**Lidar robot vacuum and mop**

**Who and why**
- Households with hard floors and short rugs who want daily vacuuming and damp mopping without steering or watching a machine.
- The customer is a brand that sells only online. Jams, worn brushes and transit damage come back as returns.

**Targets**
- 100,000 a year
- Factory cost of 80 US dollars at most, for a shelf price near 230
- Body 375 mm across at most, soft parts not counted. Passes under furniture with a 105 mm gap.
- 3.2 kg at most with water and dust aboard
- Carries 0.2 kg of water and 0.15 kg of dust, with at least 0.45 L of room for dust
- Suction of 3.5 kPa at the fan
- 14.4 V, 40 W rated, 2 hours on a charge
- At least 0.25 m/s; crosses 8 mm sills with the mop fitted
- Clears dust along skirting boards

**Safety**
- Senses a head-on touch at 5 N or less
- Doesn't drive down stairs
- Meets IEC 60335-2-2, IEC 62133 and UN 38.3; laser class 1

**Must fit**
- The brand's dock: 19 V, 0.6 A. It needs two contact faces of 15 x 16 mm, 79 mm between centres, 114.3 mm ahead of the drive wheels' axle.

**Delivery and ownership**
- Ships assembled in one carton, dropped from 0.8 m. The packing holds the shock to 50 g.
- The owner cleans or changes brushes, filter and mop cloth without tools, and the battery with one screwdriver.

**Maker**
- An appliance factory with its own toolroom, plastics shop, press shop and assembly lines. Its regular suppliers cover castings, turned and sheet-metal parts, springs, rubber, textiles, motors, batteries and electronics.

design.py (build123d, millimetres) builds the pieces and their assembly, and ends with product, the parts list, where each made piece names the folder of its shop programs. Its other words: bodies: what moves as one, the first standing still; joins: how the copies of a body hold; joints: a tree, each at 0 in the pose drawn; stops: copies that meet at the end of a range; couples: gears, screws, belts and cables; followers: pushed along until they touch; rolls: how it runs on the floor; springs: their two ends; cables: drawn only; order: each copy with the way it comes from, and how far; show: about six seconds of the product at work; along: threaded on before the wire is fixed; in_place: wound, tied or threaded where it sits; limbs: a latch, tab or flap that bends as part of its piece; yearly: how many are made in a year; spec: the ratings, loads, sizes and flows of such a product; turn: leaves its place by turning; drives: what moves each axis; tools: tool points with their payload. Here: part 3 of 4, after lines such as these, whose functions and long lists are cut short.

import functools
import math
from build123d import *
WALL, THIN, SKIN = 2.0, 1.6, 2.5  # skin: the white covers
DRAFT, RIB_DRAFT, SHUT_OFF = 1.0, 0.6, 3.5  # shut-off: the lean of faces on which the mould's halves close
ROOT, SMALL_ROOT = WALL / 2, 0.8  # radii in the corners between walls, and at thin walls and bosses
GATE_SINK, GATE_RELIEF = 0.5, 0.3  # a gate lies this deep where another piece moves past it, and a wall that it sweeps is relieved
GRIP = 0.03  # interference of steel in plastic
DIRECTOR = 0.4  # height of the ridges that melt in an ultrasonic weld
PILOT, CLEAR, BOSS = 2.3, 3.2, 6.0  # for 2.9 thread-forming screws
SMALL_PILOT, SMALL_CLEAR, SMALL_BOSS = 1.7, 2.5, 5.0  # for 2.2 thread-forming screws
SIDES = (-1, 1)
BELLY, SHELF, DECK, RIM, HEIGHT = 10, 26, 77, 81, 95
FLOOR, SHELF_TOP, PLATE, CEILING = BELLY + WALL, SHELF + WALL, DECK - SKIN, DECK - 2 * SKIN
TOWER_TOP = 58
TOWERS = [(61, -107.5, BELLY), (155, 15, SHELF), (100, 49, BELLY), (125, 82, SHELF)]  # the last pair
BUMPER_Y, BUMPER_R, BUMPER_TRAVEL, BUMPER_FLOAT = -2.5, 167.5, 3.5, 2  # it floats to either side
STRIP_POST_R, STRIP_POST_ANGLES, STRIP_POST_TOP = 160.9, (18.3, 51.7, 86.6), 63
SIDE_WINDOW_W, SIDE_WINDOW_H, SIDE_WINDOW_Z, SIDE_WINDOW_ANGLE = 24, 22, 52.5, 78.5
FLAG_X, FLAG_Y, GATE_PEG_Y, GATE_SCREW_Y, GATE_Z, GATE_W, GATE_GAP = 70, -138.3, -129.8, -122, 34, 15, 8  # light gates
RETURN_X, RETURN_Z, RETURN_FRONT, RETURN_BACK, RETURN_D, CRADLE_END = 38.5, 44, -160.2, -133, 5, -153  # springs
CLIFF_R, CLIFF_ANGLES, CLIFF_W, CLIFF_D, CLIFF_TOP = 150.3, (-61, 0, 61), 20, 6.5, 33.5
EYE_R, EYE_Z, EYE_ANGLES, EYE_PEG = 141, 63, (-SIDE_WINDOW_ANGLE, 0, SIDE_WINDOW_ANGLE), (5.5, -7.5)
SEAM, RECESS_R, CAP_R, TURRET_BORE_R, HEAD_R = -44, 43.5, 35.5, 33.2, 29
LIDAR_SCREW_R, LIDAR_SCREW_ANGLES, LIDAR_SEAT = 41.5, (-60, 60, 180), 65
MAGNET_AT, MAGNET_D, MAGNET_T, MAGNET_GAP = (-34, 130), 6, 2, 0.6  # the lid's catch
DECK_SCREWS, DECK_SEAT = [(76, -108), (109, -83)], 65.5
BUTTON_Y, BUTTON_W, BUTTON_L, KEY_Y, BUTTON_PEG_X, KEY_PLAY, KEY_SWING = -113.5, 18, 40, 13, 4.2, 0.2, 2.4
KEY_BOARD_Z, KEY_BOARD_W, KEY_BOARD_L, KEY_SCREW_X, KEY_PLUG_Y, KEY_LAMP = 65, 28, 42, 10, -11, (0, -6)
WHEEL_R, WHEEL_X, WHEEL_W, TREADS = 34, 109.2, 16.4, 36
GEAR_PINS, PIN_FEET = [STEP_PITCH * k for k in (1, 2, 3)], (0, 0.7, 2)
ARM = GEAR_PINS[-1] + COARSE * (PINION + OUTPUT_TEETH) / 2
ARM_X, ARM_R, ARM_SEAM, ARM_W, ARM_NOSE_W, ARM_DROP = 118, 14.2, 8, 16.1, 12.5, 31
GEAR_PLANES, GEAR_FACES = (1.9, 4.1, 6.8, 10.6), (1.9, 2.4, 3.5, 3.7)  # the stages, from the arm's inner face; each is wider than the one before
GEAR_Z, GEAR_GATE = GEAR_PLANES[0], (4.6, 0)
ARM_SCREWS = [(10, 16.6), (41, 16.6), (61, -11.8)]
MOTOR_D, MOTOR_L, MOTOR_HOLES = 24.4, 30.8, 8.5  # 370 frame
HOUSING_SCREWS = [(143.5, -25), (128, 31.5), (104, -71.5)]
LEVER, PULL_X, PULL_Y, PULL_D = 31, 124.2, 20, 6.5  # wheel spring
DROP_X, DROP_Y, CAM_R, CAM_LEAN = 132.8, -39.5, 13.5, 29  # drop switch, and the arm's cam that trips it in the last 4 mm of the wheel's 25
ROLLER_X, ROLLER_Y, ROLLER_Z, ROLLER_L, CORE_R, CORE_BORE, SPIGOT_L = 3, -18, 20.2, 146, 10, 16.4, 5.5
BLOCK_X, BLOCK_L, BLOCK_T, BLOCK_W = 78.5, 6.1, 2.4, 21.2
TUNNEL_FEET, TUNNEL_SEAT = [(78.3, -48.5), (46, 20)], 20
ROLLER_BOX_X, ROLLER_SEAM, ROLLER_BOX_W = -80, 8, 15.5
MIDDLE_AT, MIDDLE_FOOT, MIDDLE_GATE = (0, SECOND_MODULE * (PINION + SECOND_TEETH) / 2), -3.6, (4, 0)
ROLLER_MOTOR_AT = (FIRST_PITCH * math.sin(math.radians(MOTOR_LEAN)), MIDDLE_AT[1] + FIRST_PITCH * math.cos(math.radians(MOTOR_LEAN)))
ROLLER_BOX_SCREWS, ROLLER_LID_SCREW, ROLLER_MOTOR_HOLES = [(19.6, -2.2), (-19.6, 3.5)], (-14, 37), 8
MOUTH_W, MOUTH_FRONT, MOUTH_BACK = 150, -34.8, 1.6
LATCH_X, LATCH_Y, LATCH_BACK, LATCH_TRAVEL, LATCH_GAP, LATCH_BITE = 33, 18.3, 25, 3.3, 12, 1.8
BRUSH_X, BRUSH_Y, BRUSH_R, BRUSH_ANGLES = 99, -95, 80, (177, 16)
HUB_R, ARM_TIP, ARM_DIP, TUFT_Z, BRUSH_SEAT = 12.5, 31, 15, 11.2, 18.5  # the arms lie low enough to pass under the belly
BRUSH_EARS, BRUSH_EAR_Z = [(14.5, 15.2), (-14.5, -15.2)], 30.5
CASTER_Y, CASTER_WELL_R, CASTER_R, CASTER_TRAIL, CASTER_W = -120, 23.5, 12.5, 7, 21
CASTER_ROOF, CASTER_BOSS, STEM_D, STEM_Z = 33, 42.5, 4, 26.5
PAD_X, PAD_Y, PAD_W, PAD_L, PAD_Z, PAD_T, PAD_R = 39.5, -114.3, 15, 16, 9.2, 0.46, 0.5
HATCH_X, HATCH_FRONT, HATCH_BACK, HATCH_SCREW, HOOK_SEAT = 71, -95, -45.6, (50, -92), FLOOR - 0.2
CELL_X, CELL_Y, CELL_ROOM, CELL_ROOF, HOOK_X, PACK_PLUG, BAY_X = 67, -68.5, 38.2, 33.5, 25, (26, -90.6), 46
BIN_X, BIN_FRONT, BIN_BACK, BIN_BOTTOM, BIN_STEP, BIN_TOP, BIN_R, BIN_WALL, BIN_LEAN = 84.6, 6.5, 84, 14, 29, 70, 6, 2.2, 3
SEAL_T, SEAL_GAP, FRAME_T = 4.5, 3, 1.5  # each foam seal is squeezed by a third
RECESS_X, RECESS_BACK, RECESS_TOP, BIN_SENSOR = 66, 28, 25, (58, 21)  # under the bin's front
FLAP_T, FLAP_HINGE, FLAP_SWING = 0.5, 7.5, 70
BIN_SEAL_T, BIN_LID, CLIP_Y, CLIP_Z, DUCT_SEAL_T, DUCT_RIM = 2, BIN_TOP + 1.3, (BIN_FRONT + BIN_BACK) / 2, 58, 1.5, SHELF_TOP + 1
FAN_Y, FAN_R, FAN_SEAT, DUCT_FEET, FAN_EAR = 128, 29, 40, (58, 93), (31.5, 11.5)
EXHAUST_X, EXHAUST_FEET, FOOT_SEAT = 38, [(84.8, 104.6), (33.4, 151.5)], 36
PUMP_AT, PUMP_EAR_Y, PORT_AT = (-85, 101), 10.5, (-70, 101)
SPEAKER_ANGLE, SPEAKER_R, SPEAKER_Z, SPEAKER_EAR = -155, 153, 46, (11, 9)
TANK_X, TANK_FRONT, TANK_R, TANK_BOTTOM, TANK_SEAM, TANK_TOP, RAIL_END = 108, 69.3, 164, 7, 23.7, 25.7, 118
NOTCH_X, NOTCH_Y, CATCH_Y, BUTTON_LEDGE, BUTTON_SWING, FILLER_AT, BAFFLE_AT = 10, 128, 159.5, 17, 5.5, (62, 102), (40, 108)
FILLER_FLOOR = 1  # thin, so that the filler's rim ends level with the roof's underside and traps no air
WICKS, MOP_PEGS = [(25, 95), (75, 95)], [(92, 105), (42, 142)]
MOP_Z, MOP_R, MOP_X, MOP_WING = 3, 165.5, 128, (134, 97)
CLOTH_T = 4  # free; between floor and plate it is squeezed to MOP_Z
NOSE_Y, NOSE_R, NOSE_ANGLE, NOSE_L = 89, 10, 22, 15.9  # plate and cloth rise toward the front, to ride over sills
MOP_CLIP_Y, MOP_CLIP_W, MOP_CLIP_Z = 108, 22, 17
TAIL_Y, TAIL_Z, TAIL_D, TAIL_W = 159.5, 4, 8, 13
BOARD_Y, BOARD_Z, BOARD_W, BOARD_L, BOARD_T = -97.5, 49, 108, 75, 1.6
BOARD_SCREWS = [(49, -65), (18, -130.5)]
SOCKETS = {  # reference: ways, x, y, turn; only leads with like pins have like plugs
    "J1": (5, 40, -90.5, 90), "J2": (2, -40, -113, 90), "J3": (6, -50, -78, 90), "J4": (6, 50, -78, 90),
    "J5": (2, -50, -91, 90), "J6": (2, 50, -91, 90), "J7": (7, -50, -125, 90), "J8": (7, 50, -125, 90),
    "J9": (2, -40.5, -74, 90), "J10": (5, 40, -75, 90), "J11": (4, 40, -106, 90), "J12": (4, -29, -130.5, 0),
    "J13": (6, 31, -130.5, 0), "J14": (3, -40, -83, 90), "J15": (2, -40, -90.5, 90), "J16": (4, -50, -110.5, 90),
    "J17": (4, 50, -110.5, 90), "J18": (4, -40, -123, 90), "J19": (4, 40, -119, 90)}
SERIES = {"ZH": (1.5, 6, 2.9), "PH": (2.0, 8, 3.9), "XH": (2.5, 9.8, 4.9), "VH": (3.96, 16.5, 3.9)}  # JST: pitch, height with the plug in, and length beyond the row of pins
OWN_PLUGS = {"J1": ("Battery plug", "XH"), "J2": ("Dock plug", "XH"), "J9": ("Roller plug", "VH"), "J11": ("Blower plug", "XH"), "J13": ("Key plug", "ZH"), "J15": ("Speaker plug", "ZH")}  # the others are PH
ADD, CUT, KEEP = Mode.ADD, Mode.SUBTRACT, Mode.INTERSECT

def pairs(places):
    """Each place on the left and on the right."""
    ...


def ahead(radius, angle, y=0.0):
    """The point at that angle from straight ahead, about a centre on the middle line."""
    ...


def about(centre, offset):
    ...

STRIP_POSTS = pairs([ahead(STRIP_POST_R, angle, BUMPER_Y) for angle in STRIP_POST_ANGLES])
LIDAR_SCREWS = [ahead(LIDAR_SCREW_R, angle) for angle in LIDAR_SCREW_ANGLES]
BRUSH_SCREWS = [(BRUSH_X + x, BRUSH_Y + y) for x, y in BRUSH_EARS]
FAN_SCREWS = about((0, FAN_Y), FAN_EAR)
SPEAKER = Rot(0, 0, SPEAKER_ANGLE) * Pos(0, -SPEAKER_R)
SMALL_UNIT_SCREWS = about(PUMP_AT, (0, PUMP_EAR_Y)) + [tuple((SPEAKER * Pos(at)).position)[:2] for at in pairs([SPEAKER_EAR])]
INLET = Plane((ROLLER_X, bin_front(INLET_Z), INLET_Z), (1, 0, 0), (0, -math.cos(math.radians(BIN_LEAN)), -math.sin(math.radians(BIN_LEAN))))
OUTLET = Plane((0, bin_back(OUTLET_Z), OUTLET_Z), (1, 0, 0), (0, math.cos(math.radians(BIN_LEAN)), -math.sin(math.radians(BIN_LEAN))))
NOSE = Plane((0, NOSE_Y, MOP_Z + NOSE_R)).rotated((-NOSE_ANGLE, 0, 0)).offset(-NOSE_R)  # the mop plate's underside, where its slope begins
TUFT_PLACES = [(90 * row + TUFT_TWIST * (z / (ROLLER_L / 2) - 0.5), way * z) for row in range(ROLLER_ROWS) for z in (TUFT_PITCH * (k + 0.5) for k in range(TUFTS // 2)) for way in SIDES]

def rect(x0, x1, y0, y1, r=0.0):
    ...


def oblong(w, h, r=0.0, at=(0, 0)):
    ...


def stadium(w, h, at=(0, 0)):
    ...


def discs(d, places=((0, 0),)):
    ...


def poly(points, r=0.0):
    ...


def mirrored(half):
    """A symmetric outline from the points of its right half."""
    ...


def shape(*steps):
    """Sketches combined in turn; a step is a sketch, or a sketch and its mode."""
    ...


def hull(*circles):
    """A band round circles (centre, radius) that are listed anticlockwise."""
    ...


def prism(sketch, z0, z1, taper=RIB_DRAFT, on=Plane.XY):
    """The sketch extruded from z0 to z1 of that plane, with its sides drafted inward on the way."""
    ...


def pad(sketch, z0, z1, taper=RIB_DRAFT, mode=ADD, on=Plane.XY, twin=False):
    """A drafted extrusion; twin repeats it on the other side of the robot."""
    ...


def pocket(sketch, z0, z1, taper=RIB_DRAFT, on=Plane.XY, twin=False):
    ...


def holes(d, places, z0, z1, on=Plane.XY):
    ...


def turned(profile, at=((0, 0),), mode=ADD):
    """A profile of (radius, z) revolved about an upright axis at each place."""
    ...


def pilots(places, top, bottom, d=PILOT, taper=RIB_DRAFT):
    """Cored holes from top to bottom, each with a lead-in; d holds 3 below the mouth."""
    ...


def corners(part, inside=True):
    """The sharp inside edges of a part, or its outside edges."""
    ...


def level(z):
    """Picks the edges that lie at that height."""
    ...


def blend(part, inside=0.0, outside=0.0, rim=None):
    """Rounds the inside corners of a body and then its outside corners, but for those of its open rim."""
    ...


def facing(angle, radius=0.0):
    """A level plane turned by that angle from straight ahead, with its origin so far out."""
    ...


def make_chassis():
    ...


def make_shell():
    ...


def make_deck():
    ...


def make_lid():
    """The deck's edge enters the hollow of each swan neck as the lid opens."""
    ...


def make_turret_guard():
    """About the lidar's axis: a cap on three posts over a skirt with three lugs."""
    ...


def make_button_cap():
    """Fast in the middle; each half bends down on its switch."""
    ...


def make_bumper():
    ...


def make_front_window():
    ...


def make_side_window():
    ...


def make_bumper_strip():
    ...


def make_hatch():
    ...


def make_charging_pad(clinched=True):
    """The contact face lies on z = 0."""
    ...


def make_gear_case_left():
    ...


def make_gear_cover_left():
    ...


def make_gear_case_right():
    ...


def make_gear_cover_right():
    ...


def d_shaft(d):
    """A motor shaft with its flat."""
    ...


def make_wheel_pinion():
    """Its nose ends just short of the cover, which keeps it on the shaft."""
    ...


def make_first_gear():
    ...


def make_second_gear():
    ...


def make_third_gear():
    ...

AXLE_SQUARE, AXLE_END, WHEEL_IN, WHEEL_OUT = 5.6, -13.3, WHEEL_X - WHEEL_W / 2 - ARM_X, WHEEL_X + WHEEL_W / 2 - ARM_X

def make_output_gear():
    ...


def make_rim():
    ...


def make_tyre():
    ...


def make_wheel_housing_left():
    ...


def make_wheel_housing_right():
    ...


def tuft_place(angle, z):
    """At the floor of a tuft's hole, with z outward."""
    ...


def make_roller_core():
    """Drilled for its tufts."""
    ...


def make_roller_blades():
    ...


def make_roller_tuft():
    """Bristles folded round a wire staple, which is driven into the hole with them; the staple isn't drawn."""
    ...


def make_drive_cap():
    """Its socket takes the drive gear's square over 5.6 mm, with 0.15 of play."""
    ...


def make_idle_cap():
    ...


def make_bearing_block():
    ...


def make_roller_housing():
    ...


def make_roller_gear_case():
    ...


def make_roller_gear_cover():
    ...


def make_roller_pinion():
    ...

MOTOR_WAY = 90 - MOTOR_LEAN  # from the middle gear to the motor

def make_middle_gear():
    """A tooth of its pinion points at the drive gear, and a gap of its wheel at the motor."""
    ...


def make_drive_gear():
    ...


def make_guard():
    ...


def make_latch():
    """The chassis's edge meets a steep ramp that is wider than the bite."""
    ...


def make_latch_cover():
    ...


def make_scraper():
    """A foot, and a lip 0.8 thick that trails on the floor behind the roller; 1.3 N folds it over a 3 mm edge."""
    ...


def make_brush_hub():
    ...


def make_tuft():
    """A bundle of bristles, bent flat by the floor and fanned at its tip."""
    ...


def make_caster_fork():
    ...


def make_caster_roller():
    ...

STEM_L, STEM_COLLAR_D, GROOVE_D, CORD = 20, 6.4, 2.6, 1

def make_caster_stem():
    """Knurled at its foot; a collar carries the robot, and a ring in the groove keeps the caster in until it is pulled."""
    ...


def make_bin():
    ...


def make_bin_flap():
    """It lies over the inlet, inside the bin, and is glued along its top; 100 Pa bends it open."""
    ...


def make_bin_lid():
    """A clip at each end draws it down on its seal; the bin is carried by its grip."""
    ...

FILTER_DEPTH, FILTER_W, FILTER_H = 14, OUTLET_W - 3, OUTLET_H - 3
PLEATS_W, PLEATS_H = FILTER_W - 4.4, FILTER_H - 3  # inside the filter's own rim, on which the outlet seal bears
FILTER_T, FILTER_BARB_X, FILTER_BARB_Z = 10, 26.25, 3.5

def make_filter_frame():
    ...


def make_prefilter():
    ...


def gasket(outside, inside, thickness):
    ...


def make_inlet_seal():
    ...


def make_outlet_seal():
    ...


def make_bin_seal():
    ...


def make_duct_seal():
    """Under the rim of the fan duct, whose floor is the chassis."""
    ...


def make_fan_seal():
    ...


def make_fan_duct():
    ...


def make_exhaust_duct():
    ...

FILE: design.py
# Tank and mop

def tank_outline(inset=0.0):
    return shape(discs(2 * (TANK_R - inset)), (rect(inset - TANK_X, TANK_X - inset, TANK_FRONT + inset, 170), KEEP), (rect(-NOTCH_X - inset, NOTCH_X + inset, NOTCH_Y - inset, 170), CUT))


def tank_body(inset):
    with BuildPart() as part:
        pad(tank_outline(inset), TANK_SEAM, TANK_BOTTOM + inset, DRAFT)
        pocket(rect(-140, 140, -40, 10), WALL + 0.3 + inset, -10, 0, NOSE)
        blend(part, 0 if inset else ROOT, ROOT if inset else 0, TANK_SEAM)
    return part.part


def make_tank_base():
    """The energy directors on rim and baffles are drawn as moulded, in the lid that they melt into."""
    floor, x = TANK_BOTTOM + WALL, TANK_X - 0.5
    with BuildPart() as part:
        add(tank_body(0))
        add(tank_body(WALL), mode=CUT)
        pad(discs(7.4, pairs(MOP_PEGS)), floor, TANK_BOTTOM + 6.8)
        pad(oblong(1.8, 36, 0, BAFFLE_AT), floor, TANK_SEAM, twin=True)
        fillet(corners(part).filter_by(level(floor)), ROOT)
        pilots(pairs(MOP_PEGS), TANK_BOTTOM, TANK_BOTTOM + 5.2, 4.15, 0)
        pad(shape(tank_outline(0.65), (tank_outline(1.35), CUT), *(oblong(0.7, 34, 0, at) for at in pairs([BAFFLE_AT]))), TANK_SEAM, TANK_SEAM + DIRECTOR, 30)
        holes(1.2, pairs(WICKS), TANK_BOTTOM, floor)
        lug = [(x, MOP_CLIP_Z), (TANK_X + 0.9, MOP_CLIP_Z), (TANK_X + 0.9, MOP_CLIP_Z - 0.8), (x, MOP_CLIP_Z - 3.2)]  # for the mop plate's clips
        pad(poly(lug), -MOP_CLIP_Y - MOP_CLIP_W / 2, MOP_CLIP_W / 2 - MOP_CLIP_Y, 0, on=Plane.XZ, twin=True)
    return part.part

def make_tank_top():
    with BuildPart() as part:
        front = TANK_FRONT + GATE_SINK  # set back, for its gate and for the round corner of the chassis's step
        pad(shape(tank_outline(), (rect(-170, 170, 0, front), CUT), rect(-TANK_X - 4.3, TANK_X + 4.3, front, RAIL_END - 1, 1.5)), TANK_SEAM, TANK_TOP, 0)
        pad(tank_outline(WALL + 0.15), TANK_SEAM, TANK_SEAM - 1.5, 0)  # a rim that locates the weld
        fillet(corners(part, False).filter_by(Axis.Z).filter_by_position(Axis.Z, 0, TANK_SEAM), ROOT)
        pocket(tank_outline(WALL + 1.4), TANK_SEAM, TANK_SEAM - 1.5, 0)
        # the release button: a tongue with a barb, and a ledge for the thumb
        tongue = [(NOTCH_Y - 1, TANK_TOP), (NOTCH_Y - 1, TANK_SEAM), (CATCH_Y - 0.5, TANK_SEAM), (CATCH_Y - 0.3, BUTTON_LEDGE - WALL),
                  (TANK_R + 0.8, BUTTON_LEDGE - WALL), (TANK_R + 0.8, BUTTON_LEDGE), (CATCH_Y + 1.6, BUTTON_LEDGE), (CATCH_Y + 1.4, TANK_TOP)]
        pad(poly(tongue), 1 - NOTCH_X, NOTCH_X - 1, 0, on=Plane.YZ)
        pad(poly([(CATCH_Y - 4, TANK_TOP), (CATCH_Y, TANK_TOP), (CATCH_Y, SHELF_TOP), (CATCH_Y - 0.7, SHELF_TOP)]), -4.5, 4.5, 0, on=Plane.YZ)
        # the filler lies in a shallow dish, with a pit for a fingertip under the plug's tab
        pit = (FILLER_AT[0], FILLER_AT[1] + 20)
        pad(discs(14.6, [pit]), TANK_SEAM, TANK_SEAM - WALL, 0)
        pocket(hull((FILLER_AT, 12), (pit, 6)), TANK_TOP, TANK_SEAM + FILLER_FLOOR, 0)
        pocket(discs(11, [pit]), TANK_TOP, TANK_SEAM, 0)
        holes(14, [FILLER_AT], TANK_SEAM, TANK_SEAM + FILLER_FLOOR)
        # the air hole with a spigot for its valve, and a ramp that leads the air port onto it
        turned([(0, TANK_SEAM), (2, TANK_SEAM), (2, TANK_SEAM - 3.1), (1.6, TANK_SEAM - 3.5), (0, TANK_SEAM - 3.5)], [PORT_AT])
        holes(2, [PORT_AT], TANK_SEAM - 3.5, TANK_TOP)
        pocket(poly([(TANK_FRONT, TANK_TOP), (TANK_FRONT, TANK_TOP - 1.1), (TANK_FRONT + 4, TANK_TOP)]), PORT_AT[0] - 6, PORT_AT[0] + 6, 0, Plane.YZ)
    return part.part


def make_filler_plug():
    with BuildPart() as part:
        turned([(0, 0.9), (11.5, 0.9), (11.5, 0), (7.35, 0), (7.35, -FILLER_FLOOR - 0.1), (7.6, -FILLER_FLOOR - 0.5), (6.4, -FILLER_FLOOR - 2), (5.2, -FILLER_FLOOR - 2), (5.2, 0), (0, 0)])
        pad(stadium(7, 14, (0, 13)), 0, 0.9, 0)  # pull tab
    return part.part


def make_air_port():
    """A grommet between the pump's nozzle and the tank's air hole."""
    with BuildPart() as part:
        turned([(1.45, SHELF_TOP + 1.5), (5.5, SHELF_TOP + 1.5), (5.5, SHELF_TOP), (4.05, SHELF_TOP), (4.05, SHELF), (2.7, TANK_TOP - 0.9), (1.45, TANK_TOP - 0.9)])
    return part.part


def mop_outline(more=0.0):
    wings = poly(mirrored([(MOP_X + more, TANK_FRONT), (MOP_WING[0] + more, MOP_WING[1]), (MOP_WING[0] + more - 2, 170)]))
    return shape(wings, (discs(2 * (MOP_R + more)), KEEP))


TAPE_AT, TAPE_W, TAPE_L, TAPE_T = (55, 120), 60, 16, 0.3
HEM_Y, HEM_W, HEM_L = -9, 240, 8


def ski(low, high, length=NOSE_L):
    """A layer between two heights, bent up at its front."""
    centre = Vector(NOSE_Y, MOP_Z + NOSE_R)
    at = lambda z, share, on=0: centre + Vector(-on, z - centre.Y).rotate(Axis.Z, -share * NOSE_ANGLE)
    with BuildSketch() as sketch:
        with BuildLine():
            for z in (low, high):
                ThreePointArc(at(z, 0), at(z, 0.5), at(z, 1))
            Polyline(at(low, 1), at(low, 1, length), at(high, 1, length), at(high, 1))
            Polyline(at(low, 0), (170, low), (170, high), at(high, 0))
        make_face()
    return sketch.sketch


def mop_clip_windows():
    """Under the barbs; each widens downward, least toward its clip."""
    with BuildPart() as windows:
        pad(rect(TANK_X - 0.3, TANK_X + 5, MOP_CLIP_Y - 7.5, MOP_CLIP_Y + 7.5), MOP_CLIP_Z, MOP_Z, -SHUT_OFF, twin=True)
        pad(rect(-TANK_X - 1.2, TANK_X + 1.2, NOSE_Y, 170), MOP_CLIP_Z, MOP_Z, -RIB_DRAFT, KEEP)
    return windows.solids()


def make_mop_plate():
    top, arm, barb = MOP_Z + WALL, TANK_X + 1.1, TANK_X + 0.3
    with BuildPart() as hem_seat:
        pad(ski(0, MOP_Z + 2 * TAPE_T), -140, 140, 0, on=Plane.YZ)
        pad(oblong(HEM_W + 1, HEM_L + 0.8, 1, (0, NOSE.from_local_coords((0, HEM_Y, TAPE_T)).Y)), 0, SHELF, 0, KEEP)
    with BuildPart() as part:
        pad(ski(MOP_Z, top, NOSE_L + 10), -140, 140, 0, on=Plane.YZ)
        pad(mop_outline(), 0, SHELF, 0, KEEP)
        # ribs and collars that bear on the tank, and pegs that locate it there
        pad(shape(mop_outline(-3), (mop_outline(-4.3), CUT), (rect(-140, 140, NOSE_Y + 0.2, 170), KEEP), (rect(-16, 16, 140, 170), CUT), rect(-120, 120, NOSE_Y + 0.2, NOSE_Y + 1.4)), top, TANK_BOTTOM, 0)
        pad(shape(discs(8.8, pairs(WICKS)), (discs(6.1, pairs(WICKS)), CUT)), top, TANK_BOTTOM, 0)
        holes(2, pairs(WICKS), MOP_Z, top)
        turned([(0, top), (2, top), (2, TANK_BOTTOM + 4.4), (1.6, TANK_BOTTOM + 4.8), (0, TANK_BOTTOM + 4.8)], pairs(MOP_PEGS))
        pocket(oblong(TAPE_W + 1, TAPE_L + 1, 1, TAPE_AT), MOP_Z, MOP_Z + 2 * TAPE_T, 0, twin=True)
        add(hem_seat.part, mode=CUT)
        # a clip on each side of the tank, over a window that frees the mould; a thumb spreads it to take the plate off
        pad(rect(arm, arm + 1.5, MOP_CLIP_Y - MOP_CLIP_W / 2, MOP_CLIP_Y + MOP_CLIP_W / 2), top, MOP_CLIP_Z + 4, 0.5, twin=True)
        pad(poly([(arm + 0.5, MOP_CLIP_Z), (barb, MOP_CLIP_Z), (barb, MOP_CLIP_Z + 0.5), (arm + 0.5, MOP_CLIP_Z + 3)]), -MOP_CLIP_Y - 7, 7 - MOP_CLIP_Y, 0, on=Plane.XZ, twin=True)
        add(mop_clip_windows(), mode=CUT)
        # seat of the tail roller
        pad(oblong(26, 6, 0, (0, TAIL_Y)), top, TANK_BOTTOM - 0.2, 0)
        pad(rect(7.2, 9.5, TAIL_Y + 0.5, TAIL_Y + 3), TANK_BOTTOM - 0.2, 11.4, twin=True)  # stops of the release button
        pocket(oblong(TAIL_W + 1, TAIL_D + 1, 0, (0, TAIL_Y)), MOP_Z, TANK_BOTTOM, 0)
        pocket(shape(discs(2 - GRIP, [(TAIL_Y, TAIL_Z)]), oblong(1.6, 3, 0, (TAIL_Y, TAIL_Z - 1.5))), -11.3, 11.3, 0, Plane.YZ)
    return part.part


def cloth_outline():
    return shape(mop_outline(1), (discs(146, [(0, 222)]), CUT))


def make_cloth():
    """Bent as it lies on the plate, and in its free thickness: what the floor squeezes stands in the plate."""
    with BuildPart() as part:
        pad(ski(0, CLOTH_T), -140, 140, 0, on=Plane.YZ)
        pad(cloth_outline(), 0, SHELF, 0, KEEP)
    return part.part


def make_wick():
    with BuildPart() as part:
        pad(discs(6), 0, 2, 0)
    return part.part


def make_battery_pad():
    with BuildPart() as part:
        pad(oblong(110, 30, 3), 0, 4, 0)
    return part.part


def make_tail_roller():
    with BuildPart() as part:
        turned([(1.07, 0), (1.18, -TAIL_W / 2), (TAIL_D / 2 - 0.7, -TAIL_W / 2), (TAIL_D / 2 - 0.1, 0.6 - TAIL_W / 2), (TAIL_D / 2, 0), (TAIL_D / 2 - 0.1, TAIL_W / 2 - 0.6), (TAIL_D / 2 - 0.7, TAIL_W / 2), (1.18, TAIL_W / 2)])
    return part.part


# Boards and springs

def make_main_board():
    with BuildPart() as part:
        pad(oblong(BOARD_W, BOARD_L, 3), 0, BOARD_T, 0)
        holes(CLEAR, [(x, y - BOARD_Y) for x, y in pairs(BOARD_SCREWS)], 0, BOARD_T)
        holes(1.7, about((SOCKETS["J9"][1], SOCKETS["J9"][2] - BOARD_Y), (0, SERIES["VH"][0] / 2)), 0, BOARD_T)  # for the roller plug's thick pins
    return part.part


def make_key_board():
    with BuildPart() as part:
        pad(oblong(KEY_BOARD_W, KEY_BOARD_L, 2), 0, BOARD_T, 0)
        holes(SMALL_CLEAR, pairs([(KEY_SCREW_X, 0)]), 0, BOARD_T)
    return part.part


PULL_FROM = 2.5 - ARM
SPRINGS = {"wheel": (0.8, PULL_D, PULL_Y - PULL_FROM), "bumper": (0.45, RETURN_D, RETURN_BACK - RETURN_FRONT), "latch": (0.45, 3.4, 2 * LATCH_GAP)}  # wire, outside, fitted length


def coil(wire, outside, length):
    return gasket(discs(outside), discs(outside - 2 * wire), length)


def make_wheel_spring():
    return coil(*SPRINGS["wheel"])


def make_bumper_spring():
    return coil(*SPRINGS["bumper"])


def make_latch_spring():
    return coil(*SPRINGS["latch"])


# Bought parts

def solid_of(profile):
    with BuildPart() as part:
        turned(profile)
    return part.part


def make_screw(d, length, head, height, tip):
    """A pan head screw with a cross recess; tip is the length of a tapping screw's point."""
    point = [(0.1 * d, -length), (d / 2, tip - length)] if tip else [(0.38 * d, -length), (d / 2, 0.12 * d - length)]
    with BuildPart() as part:
        turned([(0, -length), *point, (d / 2, 0), (head / 2, 0), (head / 2, 0.55 * height), (0.32 * head, height), (0, height)])
        pocket(shape(oblong(0.5 * head, 0.13 * head), oblong(0.13 * head, 0.5 * head)), height, 0.45 * height, 0)
    return part.part


def make_dowel(d, length):
    return solid_of([(0, 0), (0.4 * d, 0), (d / 2, 0.1 * d), (d / 2, length - 0.1 * d), (0.4 * d, length), (0, length)])


def make_ring(bore, outside):
    return gasket(discs(outside), discs(bore), 5)


def make_o_ring():
    with BuildPart() as part:
        Torus((GROOVE_D + CORD) / 2, CORD / 2)
    return part.part


def motor_can(d, length, boss, shaft, spacing, thread):
    """A brushed motor's can, behind its face on z = 0."""
    with BuildPart() as part:
        turned([(shaft / 2 + 0.05, 1.5), (boss / 2, 1.5), (boss / 2, 0), (d / 2 - 0.6, 0), (d / 2, -0.6), (d / 2, -length), (shaft / 2 + 0.05, -length)])
        holes(thread, about((0, 0), spacing), 0, -4)
    return part.part


def make_wheel_motor():
    with BuildPart() as part:
        add(motor_can(MOTOR_D, MOTOR_L, 6.2, 2, (0, MOTOR_HOLES), 3))
        pad(shape(discs(22), (discs(4), CUT)), -MOTOR_L, -MOTOR_L - 1.6, 0)  # encoder board with its Hall sensor and socket
        pad(shape(oblong(2, 4, 0, (7.8, 0)), oblong(3.4, 10, 0, (-8.2, 0))), -MOTOR_L - 1.6, -MOTOR_L - 5, 0)
    return part.part


def make_wheel_rotor():
    with BuildPart() as part:
        turned([(0, GEAR_Z), (1, GEAR_Z), (1, -MOTOR_L - 2.4), (6, -MOTOR_L - 2.4), (6, -MOTOR_L - 5), (0, -MOTOR_L - 5)])  # with the encoder's magnet disc
        pad(d_shaft(2), GEAR_Z, 5, 0)
    return part.part


ROLLER_MOTOR_L = 38  # 385 frame


def make_roller_motor():
    with BuildPart() as part:
        add(motor_can(27.7, ROLLER_MOTOR_L, 10, 2.3, (ROLLER_MOTOR_HOLES, 0), 2.5))
        pad(shape(oblong(0.6, 3, 0, (-11, 0)), oblong(0.6, 3, 0, (11, 0))), -ROLLER_MOTOR_L, -ROLLER_MOTOR_L - 3, 0)
    return part.part


def make_roller_rotor():
    with BuildPart() as part:
        pad(discs(2.3), -ROLLER_MOTOR_L - 1, 8.4, 0)
        pad(d_shaft(2.3), 8.4, 13.3, 0)
    return part.part


BRUSH_TAGS = 55


def make_brush_motor():
    seat = BRUSH_SEAT + WALL
    with BuildPart() as part:
        turned([(6.1, seat), (15, seat), (15, 32.6), (14.5, 33), (15.3, 33.6), (15.3, 51.4), (14.7, 52), (4, 52), (4, 53.5), (0, 53.5), (0, 27.6), (6.1, 27.6)])
        pad(shape(hull((BRUSH_EARS[0], 3.4), (BRUSH_EARS[1], 3.4)), (discs(20), CUT)), BRUSH_EAR_Z, BRUSH_EAR_Z + WALL, 0)
        holes(CLEAR, BRUSH_EARS, BRUSH_EAR_Z, BRUSH_EAR_Z + WALL)
        pad(shape(oblong(0.6, 2.5, 0, (-10, 0)), oblong(0.6, 2.5, 0, (10, 0))), 52, BRUSH_TAGS, 0)
    return part.part


def make_brush_shaft():
    with BuildPart() as part:
        pad(discs(12), BRUSH_SEAT - 0.5, 27.5, 0)
        pad(oblong(8, 8), BRUSH_SEAT - 0.5, TUFT_Z + 4.2, 0)
        pad(oblong(7, 7), TUFT_Z + 4.2, TUFT_Z + 2.2, 0)
        pad(oblong(8, 8), TUFT_Z + 2.2, TUFT_Z - 0.1, 8)
    return part.part


LIDAR_POD = (44, 8)


def make_lidar_base():
    top = LIDAR_SEAT - WALL
    with BuildPart() as part:
        turned([(0, 57), (33, 57), (33, top), (32.8, top), (32.8, PLATE), (HEAD_R + 0.8, PLATE), (HEAD_R + 0.8, 70), (10.1, 70), (10.1, 60), (0, 60)])
        pad(shape(hull(((22, 4), 11), (LIDAR_POD, 12)), (discs(40), CUT)), 57, top, 0)  # belt cover
        pad(discs(22, [LIDAR_POD]), 57, 46, 0)  # its motor
        for x, y in LIDAR_SCREWS:
            pad(hull(((0.7 * x, 0.7 * y), 5), ((x, y), 3.6)), top - THIN, top, 0)
        holes(CLEAR, LIDAR_SCREWS, top - THIN, top)
    return part.part


def make_lidar_head():
    with BuildPart() as part:
        turned([(0, 60.1), (10, 60.1), (10, 70.6), (HEAD_R, 70.6), (HEAD_R, 89), (HEAD_R - 2, 91), (0, 91)])
        for angle in (-18, 42):  # laser and camera
            pocket(discs(9, [(0, 84)]), HEAD_R - 3, HEAD_R + 1, 0, Plane(facing(angle).location * Plane.XZ.location))
    return part.part


def make_blower():
    low, high = FAN_SEAT + 2, 64
    with BuildPart() as part:
        turned([(14, low), (FAN_R - 3, low), (FAN_R, low + 3), (FAN_R, high - 3), (FAN_R - 3, high), (16, high), (16, 69), (0, 69), (0, 67), (14, 67)])
        pad(rect(0, EXHAUST_X + 3, -26.3, -9.2), 44, 63, 0)
        for x, y in about((0, 0), FAN_EAR):
            pad(hull(((0.8 * x, 0.8 * y), 3.5), ((x, y), 3.6)), FAN_SEAT, FAN_SEAT + 5, 0)
        holes(CLEAR, about((0, 0), FAN_EAR), FAN_SEAT, FAN_SEAT + 5)
        holes(2 * FAN_R - 4, [(0, 0)], low + 2, high - 2)
        pocket(rect(0, 50, -24.8, -10.7), 45.5, 61.5, 0)
        holes(28, [(0, 0)], low, 67)
    return part.part


def make_impeller():
    with BuildPart() as part:
        turned([(0, 54), (6, 57), (23, 58), (23, 59.5), (13.9, 59.5), (13.9, 66.9), (0, 66.9)])
        with PolarLocations(0, 9):
            add(prism(poly([(11, 0), (17, 7), (18.5, 13.5), (17.6, 13.8), (16, 7.4), (10.3, 0.7)]), 46, 58.6, 0))
    return part.part


def make_pump():
    """An air pump that presses the water out of the tank; its nozzle points down."""
    x, z = PORT_AT[0] - PUMP_AT[0], 37
    with BuildPart() as part:
        pad(discs(14, [(0, z)]), -18, 6, 0, on=Plane.YZ)
        pad(rect(6, x + 5, -7, 7, 2), SHELF_TOP + 1.5, z + 7, 0)
        pad(stadium(6.5, 2 * PUMP_EAR_Y + 6.5), FOOT_SEAT, FOOT_SEAT + WALL, 0)
        pad(discs(3, [(x, 0)]), SHELF + 0.5, z, 0)
        holes(1.6, [(x, 0)], SHELF, z)
        holes(CLEAR, about((0, 0), (0, PUMP_EAR_Y)), FOOT_SEAT, FOOT_SEAT + WALL)
    return part.part


def make_speaker():
    """It stands on a foot and faces -y, toward its grille."""
    with BuildPart() as part:
        pad(discs(28, [(0, SPEAKER_Z)]), -2, 2, 0, on=Plane.XZ)
        pad(discs(16, [(0, SPEAKER_Z + 1)]), -2, -5, 0, on=Plane.XZ)
        pocket(discs(24, [(0, SPEAKER_Z)]), 2, 0.5, 60, Plane.XZ)
        pad(shape(rect(-9, 9, 1, 8), stadium(2 * SPEAKER_EAR[0] + 6.6, 6.6, (0, SPEAKER_EAR[1]))), FOOT_SEAT, FOOT_SEAT + WALL, 0)
        holes(CLEAR, pairs([SPEAKER_EAR]), FOOT_SEAT, FOOT_SEAT + WALL)
    return part.part


def make_battery():
    """Four 18650 cells, two by two, in a sleeve with their protection board."""
    with BuildPart() as part:
        pad(stadium(37.2, 18.8, (0, 9.4)), -66.5, 66.5, 0, on=Plane.YZ)
    return part.part


def make_cliff_sensor():
    with BuildPart() as part:
        pad(oblong(24, 7.6, 1), SHELF_TOP, CLIFF_TOP, 0)
        pad(oblong(CLIFF_W + GRIP, CLIFF_D + GRIP, 1), SHELF_TOP, SHELF, 0)
        turned([(0, SHELF), (2.6, SHELF), (2, SHELF - 0.6), (0, SHELF - 0.9)], pairs([(6, 0)]))
    return part.part


def make_eye():
    with BuildPart() as part:
        pad(rect(-8.5, 8.5, -11, -4.5, 1), 49, EYE_Z, 0)
        pad(hull(((0, 0), 3.2), ((0, -5), 3.3)), EYE_Z - THIN, EYE_Z, 0)
        holes(CLEAR, [(0, 0)], EYE_Z - THIN, EYE_Z)
        holes(2.15, [EYE_PEG], EYE_Z - 3, EYE_Z)
        pad(discs(5, pairs([(4.2, 55)])), 11, 12.5, 15, on=Plane.XZ)
    return part.part


def make_light_gate():
    ear = (0, GATE_SCREW_Y - FLAG_Y)
    with BuildPart() as part:
        pad(rect(-GATE_W / 2, GATE_W / 2, 0, 11), SHELF_TOP, GATE_Z + WALL, 0)
        pad(hull(((0, 9), 3.3), (ear, 3.2)), GATE_Z, GATE_Z + WALL, 0)
        pocket(rect(-GATE_GAP / 2, GATE_GAP / 2, 0, 5), SHELF_TOP, GATE_Z + WALL, 0)
        holes(2.6, [(0, GATE_PEG_Y - FLAG_Y)], SHELF_TOP, SHELF_TOP + 3.2)
        holes(CLEAR, [ear], GATE_Z, GATE_Z + WALL)
    return part.part


def make_bin_sensor():
    with BuildPart() as part:
        pad(oblong(6, 9, 0.5), FLOOR, FLOOR + 6, 0)
    return part.part


def make_air_valve():
    """A duckbill, drawn shut; its sleeve hangs from z = 0."""
    with BuildPart() as bill:
        pad(discs(5.6), -4, -9.5, 0)
        pad(poly([(-2.9, -4), (2.9, -4), (0.3, -9.5), (-0.3, -9.5)]), -3, 3, 0, KEEP, Plane.XZ)
    with BuildPart() as part:
        turned([(0, -4), (2.8, -4), (2.8, 0), (1.95, 0), (1.95, -3.6), (0, -3.6)])
        add(bill.part)
    return part.part


LEVER_PIN, LEVER_TIP = (16, 53), (6.5, 45.8)


def make_drop_switch():
    """About its screw."""
    with BuildPart() as part:
        pad(rect(-2.9, 2.9, 4.6, 17.4), LEVER_PIN[1], 63.2, 0)
        pad(hull(((0, 0), 2.6), ((0, 6), 2.7)), 62, 63.2, 0)
        holes(SMALL_CLEAR, [(0, 0)], 62, 63.2)
        pocket(discs(1.7, [LEVER_PIN]), -1.9, 1.9, 0, Plane.YZ)
    return part.part


def make_drop_lever():
    """Released, as it is while the wheel is on the floor."""
    with BuildPart() as part:
        pad(shape(discs(1.6, [LEVER_PIN]), hull((LEVER_TIP, 0.3), (LEVER_PIN, 0.25))), -1.8, 1.8, 0, on=Plane.YZ)
    return part.part


def make_key_switch():
    return gasket(oblong(6, 6), discs(3.6), 3.6)


def make_key_plunger():
    return solid_of([(0, 0.6), (1.75, 0.6), (1.75, 5), (0, 5)])


def make_socket(ways, series="PH"):
    """A keyed header with its plug in it."""
    pitch, height, ends = SERIES[series]
    length, width, header = (ways - 1) * pitch + ends, 2.25 * pitch, 0.75 * height
    with BuildPart() as part:
        pad(oblong(length, width), 0, header, 0)
        pad(oblong(length - 1.2, width - 1.3), header, height, 0)
        pad(oblong(1, 1, 0, (0, width / 2 - 0.5)), header, height - 1, 0)
    return part.part


def make_filter():
    pleats = [(FILTER_W * (k / 44 - 0.5) * 0.96, 8.6 if k % 2 else 1) for k in range(45)]
    with BuildPart() as part:
        pad(poly(pleats + [(x, z + 0.9) for x, z in reversed(pleats)]), 1 - FILTER_H / 2, FILTER_H / 2 - 1, 0, on=Plane.XZ)
        add(gasket(oblong(FILTER_W, FILTER_H, 1), oblong(PLEATS_W, PLEATS_H), FILTER_T))
        for way in SIDES:  # barbs that hold it in its frame
            barb = [(-0.3, FILTER_BARB_Z), (0.45, FILTER_BARB_Z), (0.45, FILTER_BARB_Z - 0.5), (-0.3, 0.5)]
            pad(poly([(way * (FILTER_H / 2 + y), z) for y, z in barb]), FILTER_BARB_X - 3, FILTER_BARB_X + 3, 0, on=Plane.YZ, twin=True)
        pad(rect(-6, 6, -FILTER_H / 2 + 0.5, 0, 2), FILTER_T - 0.3, FILTER_T, 0)  # pull tab
    return part.part


def make_magnet():
    return solid_of([(0, 0), (MAGNET_D / 2, 0), (MAGNET_D / 2, MAGNET_T), (0, MAGNET_T)])


PACK_PLUG_Z, PACK_SOCKET_TOP = 22, 38


def make_battery_socket():
    """It snaps into the roof of the battery's bay; the pack's plug hangs in it."""
    roof = CELL_ROOF + WALL
    with BuildPart() as part:
        pad(oblong(15, 5.8), 26, PACK_SOCKET_TOP, 0)
        pad(oblong(17.4, 7), roof, roof + 1.2, 0)
        pad(poly([(7.4, CELL_ROOF - 0.1), (8.1, CELL_ROOF - 0.1), (7.4, CELL_ROOF - 2.6)]), -1.5, 1.5, 0, on=Plane.XZ, twin=True)
        pad(oblong(13.6, 4.6), PACK_PLUG_Z, 26, 0)
    return part.part


def make_tape(width, length, thickness):
    with BuildPart() as part:
        pad(oblong(width, length, 1), 0, thickness, 0)
    return part.part


# Places

HANDS = {-1: "right", 1: "left"}  # as the robot travels
UNDER = Rot(180, 0, 0)
BOX = Plane((ROLLER_BOX_X, ROLLER_Y, ROLLER_Z), (0, -1, 0), (-1, 0, 0)).location
ROLLER = Plane((ROLLER_X, ROLLER_Y, ROLLER_Z), (0, 1, 0), (1, 0, 0)).location
ACROSS, REARWARD = Plane.YZ.location, Rot(-90, 0, 0)
TURRET, FAN, CASTER = Pos(0, SEAM), Pos(0, FAN_Y), Pos(0, CASTER_Y)
MOTOR = BOX * Pos(*ROLLER_MOTOR_AT)
KEYS = about((0, BUTTON_Y), (0, KEY_Y))


def arm(side, x=0.0, y=0.0, z=0.0):
    """A place on that side's wheel arm; y is up."""
    return Plane((side * ARM_X, -ARM, WHEEL_R), (0, 1, 0), (side, 0, 0)).location * Pos(x, side * y, z)


def brush(side):
    return Pos(side * BRUSH_X, BRUSH_Y) * Rot(0, 0, BRUSH_ANGLES[side > 0])


def brush_motor_place(side):
    return Pos(side * BRUSH_X, BRUSH_Y) * Rot(0, 0, (1 - side) * math.degrees(math.atan2(*BRUSH_EARS[0])))


def socket_name(ref):
    return OWN_PLUGS[ref][0] if ref in OWN_PLUGS else f"Plug {SOCKETS[ref][0]} way"


def socket_series(ref):
    return OWN_PLUGS[ref][1] if ref in OWN_PLUGS else "PH"


def sockets(name):
    return [Pos(x, y, BOARD_Z + BOARD_T) * Rot(0, 0, turn) for ref, (_, x, y, turn) in SOCKETS.items() if socket_name(ref) == name]


def down(places, z):
    return [Pos(x, y, z) for x, y in places]


def up(places, z):
    return [Pos(x, y, z) * UNDER for x, y in places]


if __name__ == "__main__":
    medium, longer, longest = (make_screw(2.9, length, 5.5, 2.4, 2.3) for length in (9.5, 13, 16))
    small_short, small = (make_screw(2.2, length, 4.2, 1.8, 1.8) for length in (6.5, 9.5))
    motor_screw, roller_motor_screw = make_screw(3, 5, 5.6, 2.4, 0), make_screw(2.5, 5, 5, 2.1, 0)
    side_window, charging_pad, bumper_spring, light_gate, cliff_sensor, eye = make_side_window(), make_charging_pad(), make_bumper_spring(), make_light_gate(), make_cliff_sensor(), make_eye()
    wheel_motor, wheel_rotor, wheel_pinion, wheel_spring, drop_switch = make_wheel_motor(), make_wheel_rotor(), make_wheel_pinion(), make_wheel_spring(), make_drop_switch()
    first_gear, second_gear, third_gear, output_gear, rim, tyre = make_first_gear(), make_second_gear(), make_third_gear(), make_output_gear(), make_rim(), make_tyre()
    short_pin, long_pin, wheel_inner, wheel_outer = make_dowel(2, 10), make_dowel(2, 14), make_ring(8, 10.6), make_ring(10.7, 16)
    brush_motor, brush_shaft, brush_hub, tuft, roller_tuft, latch = make_brush_motor(), make_brush_shaft(), make_brush_hub(), make_tuft(), make_roller_tuft(), make_latch()
    drop_lever, key_switch, key_plunger, wick, magnet = make_drop_lever(), make_key_switch(), make_key_plunger(), make_wick(), make_magnet()
    tape, hem_tape = make_tape(TAPE_W, TAPE_L, TAPE_T), make_tape(HEM_W, HEM_L, TAPE_T)
    plug = {socket_name(ref): make_socket(ways, socket_series(ref)) for ref, (ways, *_) in SOCKETS.items()}
    assembly = Compound(children=[
        Location() * make_chassis(),  # Chassis-1
        Location() * make_shell(),  # Shell-1
        *[place * medium for place in up(pairs(TOWERS), TOWER_TOP - WALL)],  # Shell screw
        Location() * make_deck(),  # Deck panel-1
        *[place * medium for place in up(pairs(DECK_SCREWS), DECK_SEAT - WALL)],  # Deck screw
        Location() * make_lid(),  # Lid-1
        *[Pos(*MAGNET_AT, z) * magnet for z in (PLATE - MAGNET_T, PLATE - 2 * MAGNET_T - MAGNET_GAP)],  # Lid magnet
        TURRET * make_turret_guard(),  # Turret guard-1
        TURRET * make_lidar_base(),  # Lidar base-1
        TURRET * make_lidar_head(),  # Lidar head-1
        *[TURRET * place * medium for place in up(LIDAR_SCREWS, LIDAR_SEAT - WALL - THIN)],  # Lidar screw
        Pos(0, BUTTON_Y) * make_button_cap(),  # Button cap-1
        Pos(0, BUTTON_Y, KEY_BOARD_Z) * make_key_board(),  # Key board-1
        *[place * key_switch for place in down(KEYS, KEY_BOARD_Z + BOARD_T)],  # Key switch
        *[place * key_plunger for place in down(KEYS, KEY_BOARD_Z + BOARD_T)],  # Key plunger
        *[place * small_short for place in up(pairs([(KEY_SCREW_X, BUTTON_Y)]), KEY_BOARD_Z)],  # Key board screw
        *[facing(angle, EYE_R).location * eye for angle in EYE_ANGLES],  # Infrared eye
        *[place * medium for place in up([ahead(EYE_R, angle) for angle in EYE_ANGLES], EYE_Z - THIN)],  # Eye screw
        Location() * make_bumper(),  # Bumper-1
        Pos(0, BUMPER_Y) * make_front_window(),  # Front window-1
        *[Pos(0, BUMPER_Y) * Rot(0, 0, side * SIDE_WINDOW_ANGLE) * side_window for side in SIDES],  # Side window
        Location() * make_bumper_strip(),  # Bumper strip-1
        *[place * small for place in up(STRIP_POSTS, STRIP_POST_TOP - WALL)],  # Strip screw
        *[Pos(side * RETURN_X, RETURN_FRONT, RETURN_Z) * REARWARD * bumper_spring for side in SIDES],  # Bumper spring
        *[Pos(side * FLAG_X, FLAG_Y) * light_gate for side in SIDES],  # Light gate
        *[place * medium for place in down(pairs([(FLAG_X, GATE_SCREW_Y)]), GATE_Z + WALL)],  # Gate screw
        *[facing(angle, CLIFF_R).location * cliff_sensor for angle in CLIFF_ANGLES],  # Cliff sensor
        *[Pos(side * PAD_X, PAD_Y, PAD_Z - PAD_T) * charging_pad for side in SIDES],  # Charging pad
        Pos(0, CELL_Y, FLOOR) * make_battery(),  # Battery-1
        Pos(0, CELL_Y, CELL_ROOF - 4) * make_battery_pad(),  # Battery pad-1
        Pos(*PACK_PLUG) * make_battery_socket(),  # Battery socket-1
        Location() * make_hatch(),  # Battery hatch-1
        *[place * small_short for place in up(pairs([HATCH_SCREW]), BELLY + 0.9)],  # Hatch screw
        Pos(0, BOARD_Y, BOARD_Z) * make_main_board(),  # Main board-1
        *[place * medium for place in down(pairs(BOARD_SCREWS), BOARD_Z + BOARD_T)],  # Board screw
        sockets("Battery plug")[0] * plug["Battery plug"],  # Battery plug-1
        sockets("Dock plug")[0] * plug["Dock plug"],  # Dock plug-1
        sockets("Roller plug")[0] * plug["Roller plug"],  # Roller plug-1
        sockets("Blower plug")[0] * plug["Blower plug"],  # Blower plug-1
        sockets("Key plug")[0] * plug["Key plug"],  # Key plug-1
        sockets("Speaker plug")[0] * plug["Speaker plug"],  # Speaker plug-1
        *[place * plug["Plug 2 way"] for place in sockets("Plug 2 way")],  # Plug 2 way
        *[place * plug["Plug 3 way"] for place in sockets("Plug 3 way")],  # Plug 3 way
        *[place * plug["Plug 4 way"] for place in sockets("Plug 4 way")],  # Plug 4 way
        *[place * plug["Plug 5 way"] for place in sockets("Plug 5 way")],  # Plug 5 way

        *[place * plug["Plug 6 way"] for place in sockets("Plug 6 way")],  # Plug 6 way
        *[place * plug["Plug 7 way"] for place in sockets("Plug 7 way")],  # Plug 7 way
        Location() * make_wheel_housing_right(),  # Wheel housing right-1
        Location() * make_wheel_housing_left(),  # Wheel housing left-1
        *[place * medium for place in down(pairs(HOUSING_SCREWS), WHEEL_R + WALL)],  # Housing screw
        *[Pos(side * PULL_X, PULL_FROM, WHEEL_R + LEVER) * REARWARD * wheel_spring for side in SIDES],  # Wheel spring
        *[Pos(side * DROP_X, DROP_Y) * Rot(0, 0, 180) * drop_switch for side in SIDES],  # Drop switch
        *[Pos(side * DROP_X, DROP_Y) * Rot(0, 0, 180) * drop_lever for side in SIDES],  # Drop lever
        *[place * small_short for place in down(pairs([(DROP_X, DROP_Y)]), 63.2)],  # Switch screw
        arm(-1) * make_gear_case_right(),  # Gear case right-1
        arm(1) * make_gear_case_left(),  # Gear case left-1
        arm(-1) * make_gear_cover_right(),  # Gear cover right-1
        arm(1) * make_gear_cover_left(),  # Gear cover left-1
        *[arm(side, x, y, ARM_SEAM + WALL) * small for side in SIDES for x, y in ARM_SCREWS],  # Gear case screw
        *[arm(side) * wheel_motor for side in SIDES],  # Wheel motor
        *[arm(side) * wheel_rotor for side in SIDES],  # Wheel rotor
        *[arm(side, 0, y * MOTOR_HOLES, THIN) * motor_screw for side in SIDES for y in SIDES],  # Wheel motor screw
        *[arm(side, z=GEAR_Z) * wheel_pinion for side in SIDES],  # Wheel pinion
        *[arm(side, GEAR_PINS[0]) * short_pin for side in SIDES],  # Short gear pin
        *[arm(side, x, z=z) * long_pin for side in SIDES for x, z in zip(GEAR_PINS[1:], PIN_FEET[1:])],  # Long gear pin
        *[arm(side, GEAR_PINS[0], z=GEAR_Z) * first_gear for side in SIDES],  # First gear
        *[arm(side, GEAR_PINS[1], z=GEAR_PLANES[1]) * second_gear for side in SIDES],  # Second gear
        *[arm(side, GEAR_PINS[2], z=GEAR_PLANES[2]) * third_gear for side in SIDES],  # Third gear
        *[arm(side, ARM) * output_gear for side in SIDES],  # Output gear
        *[arm(side, ARM, z=-5) * wheel_inner for side in SIDES],  # Wheel bearing inner
        *[arm(side, ARM, z=-5) * wheel_outer for side in SIDES],  # Wheel bearing outer
        *[arm(side, ARM) * rim for side in SIDES],  # Rim
        *[arm(side, ARM) * tyre for side in SIDES],  # Tyre
        *[arm(side, ARM, z=AXLE_END - WALL) * UNDER * medium for side in SIDES],  # Wheel screw
        Location() * make_roller_housing(),  # Roller housing-1
        *[place * medium for place in down(pairs(TUNNEL_FEET), TUNNEL_SEAT + WALL)],  # Roller housing screw
        BOX * make_roller_gear_case(),  # Roller gear case-1
        BOX * make_roller_gear_cover(),  # Roller gear cover-1
        *[BOX * place * longest for place in down(ROLLER_BOX_SCREWS, ROLLER_SEAM + WALL)],  # Gearbox screw
        BOX * Pos(*ROLLER_LID_SCREW, ROLLER_SEAM + WALL) * medium,  # Gearbox cover screw-1
        MOTOR * make_roller_motor(),  # Roller motor-1
        MOTOR * Rot(0, 0, MOTOR_WAY) * make_roller_rotor(),  # Roller rotor-1
        *[MOTOR * Pos(side * ROLLER_MOTOR_HOLES, 0, 1.8) * roller_motor_screw for side in SIDES],  # Roller motor screw
        MOTOR * Pos(0, 0, 8.4) * Rot(0, 0, MOTOR_WAY) * make_roller_pinion(),  # Roller pinion-1
        BOX * Pos(*MIDDLE_AT, MIDDLE_FOOT) * make_dowel(3, 18),  # Middle pin-1
        BOX * Pos(*MIDDLE_AT) * make_middle_gear(),  # Middle gear-1
        BOX * make_drive_gear(),  # Drive gear-1
        BOX * Pos(0, 0, -5) * make_ring(12, 14.9),  # Drive bearing inner-1
        BOX * Pos(0, 0, -5) * make_ring(15, 21),  # Drive bearing outer-1
        ROLLER * make_roller_core(),  # Roller core-1
        ROLLER * Rot(0, 0, 45) * make_roller_blades(),  # Roller blades-1
        *[ROLLER * tuft_place(*place) * roller_tuft for place in TUFT_PLACES],  # Roller tuft
        ROLLER * Pos(0, 0, -ROLLER_L / 2) * UNDER * make_drive_cap(),  # Drive cap-1
        ROLLER * Pos(0, 0, ROLLER_L / 2) * make_idle_cap(),  # Idle cap-1
        ROLLER * Pos(0, 0, BLOCK_X - ROLLER_X) * make_ring(5, 6.9),  # Idle bearing inner-1
        ROLLER * Pos(0, 0, BLOCK_X - ROLLER_X) * make_ring(7, 11),  # Idle bearing outer-1
        ROLLER * Pos(0, 0, BLOCK_X - ROLLER_X) * make_bearing_block(),  # Bearing block-1
        Location() * make_guard(),  # Roller guard-1
        Pos(ROLLER_X, MOUTH_BACK) * make_scraper(),  # Scraper-1
        *[Pos(0, LATCH_Y) * Rot(0, 0, 90 - 90 * side) * latch for side in SIDES],  # Latch
        Pos(-LATCH_GAP, LATCH_Y, FLOOR + 1.8) * ACROSS * make_latch_spring(),  # Latch spring-1
        Pos(0, LATCH_Y) * make_latch_cover(),  # Latch cover-1
        *[brush_motor_place(side) * brush_motor for side in SIDES],  # Brush motor
        *[place * medium for place in down(pairs(BRUSH_SCREWS), BRUSH_EAR_Z + WALL)],  # Brush motor screw
        *[brush(side) * brush_shaft for side in SIDES],  # Brush shaft
        *[brush(side) * brush_hub for side in SIDES],  # Brush hub
        *[brush(side) * Rot(0, 0, 120 * k) * tuft for side in SIDES for k in range(3)],  # Tuft
        CASTER * make_caster_fork(),  # Caster fork-1
        CASTER * Pos(0, 0, STEM_Z) * make_caster_stem(),  # Caster stem-1
        CASTER * Pos(0, 0, CASTER_BOSS + 0.75 * CORD) * make_o_ring(),  # Caster ring-1
        CASTER * Pos(0, CASTER_TRAIL, CASTER_R) * ACROSS * make_caster_roller(),  # Caster roller-1
        CASTER * Pos(-14, CASTER_TRAIL, CASTER_R) * ACROSS * make_dowel(3, 28),  # Caster axle-1
        Location() * make_bin(),  # Bin-1
        INLET.location * Pos(0, 0, -BIN_WALL - FLAP_T) * make_bin_flap(),  # Bin flap-1
        Pos(*BIN_SENSOR, RECESS_TOP - MAGNET_T) * magnet,  # Bin magnet-1
        Pos(*BIN_SENSOR) * make_bin_sensor(),  # Bin sensor-1
        Location() * make_bin_lid(),  # Bin lid-1
        Pos(0, 0, BIN_LID - BIN_SEAL_T) * make_bin_seal(),  # Bin seal-1
        OUTLET.location * make_filter_frame(),  # Filter frame-1
        OUTLET.location * Pos(0, 0, 1.4 - FILTER_DEPTH) * make_prefilter(),  # Prefilter-1
        OUTLET.location * Pos(0, 0, FRAME_T - FILTER_T) * make_filter(),  # Filter-1
        INLET.location * Pos(0, 0, SEAL_GAP - SEAL_T) * make_inlet_seal(),  # Inlet seal-1
        OUTLET.location * Pos(0, 0, FRAME_T + SEAL_GAP - SEAL_T) * make_outlet_seal(),  # Outlet seal-1
        Location() * make_fan_duct(),  # Fan duct-1
        Pos(0, 0, SHELF_TOP) * make_duct_seal(),  # Duct seal-1
        FAN * Pos(0, 0, FAN_SEAT) * make_fan_seal(),  # Fan seal-1
        FAN * make_blower(),  # Blower-1
        FAN * make_impeller(),  # Impeller-1
        *[place * longer for place in down(FAN_SCREWS, FAN_SEAT + 5)],  # Blower screw
        Location() * make_exhaust_duct(),  # Exhaust duct-1
        *[place * medium for place in down(pairs([DUCT_FEET]) + EXHAUST_FEET, FOOT_SEAT + WALL)],  # Duct screw
        Pos(*PORT_AT) * make_air_port(),  # Air port-1
        Pos(*PUMP_AT) * make_pump(),  # Pump-1
        SPEAKER * make_speaker(),  # Speaker-1
        *[place * medium for place in down(SMALL_UNIT_SCREWS, FOOT_SEAT + WALL)],  # Unit screw
        Location() * make_tank_base(),  # Tank base-1
        Location() * make_tank_top(),  # Tank top-1
        Pos(*PORT_AT, TANK_SEAM) * make_air_valve(),  # Air valve-1
        Pos(*FILLER_AT, TANK_SEAM + FILLER_FLOOR) * make_filler_plug(),  # Filler plug-1
        Location() * make_mop_plate(),  # Mop plate-1
        *[place * wick for place in down(pairs(WICKS), MOP_Z + WALL)],  # Wick
        *[place * tape for place in down(pairs([TAPE_AT]), MOP_Z + TAPE_T)],  # Hook tape
        *[place * tape for place in down(pairs([TAPE_AT]), MOP_Z)],  # Loop tape
        NOSE.location * Pos(0, HEM_Y, TAPE_T) * hem_tape,  # Hem hook tape-1
        NOSE.location * Pos(0, HEM_Y) * hem_tape,  # Hem loop tape-1
        Location() * make_cloth(),  # Mop cloth-1
        Pos(0, TAIL_Y, TAIL_Z) * ACROSS * make_tail_roller(),  # Tail roller-1
        Pos(-11, TAIL_Y, TAIL_Z) * ACROSS * make_dowel(2, 22),  # Tail axle-1
    ])


WHITE, BLACK, GREY, NATURAL = "#ecebf1 plastic", "#222224 plastic", "#58585a plastic", "#f1eee2 plastic"
X, Y, Z = [1, 0, 0], [0, 1, 0], [0, 0, 1]
ABOVE, BELOW = [0, 0, 1], [0, 0, -1]


def made(material, finish, *names, **more):
    return {name: {"folder": name.lower().replace(" ", "_"), "material": material, "finish": finish, **more} for name in names}


def bought(name, *pieces, **more):
    return {piece: {"bought": name, **more} for piece in pieces}


def unit(name, finish, material, grams, **more):
    return {"bought": name, "finish": finish, "material": material, "grams": grams, **more}


def tapped(d, pitch, spacing):
    return [{"male": False, "d": d, "pitch": pitch, "from": [x, y, 0], "to": [x, y, -4]} for x, y in about((0, 0), spacing)]


def copies(name, count, first=1):
    return [f"{name}-{k}" for k in range(first, first + count)]


def put(names, way=None, travel=30):
    return {"put": [names] if isinstance(names, str) else names, **({"from": way, "travel": travel} if way else {})}


def hinge(name, on, at, axis, **more):
    return {"name": name, "type": "hinge", "on": on, "moves": name, "at": list(at), "axis": axis, **more}


def slide(name, axis, at, travel, **more):
    return {"name": name, "type": "slide", "on": "frame", "moves": name, "at": list(at), "axis": axis, "range": [0, travel], **more}
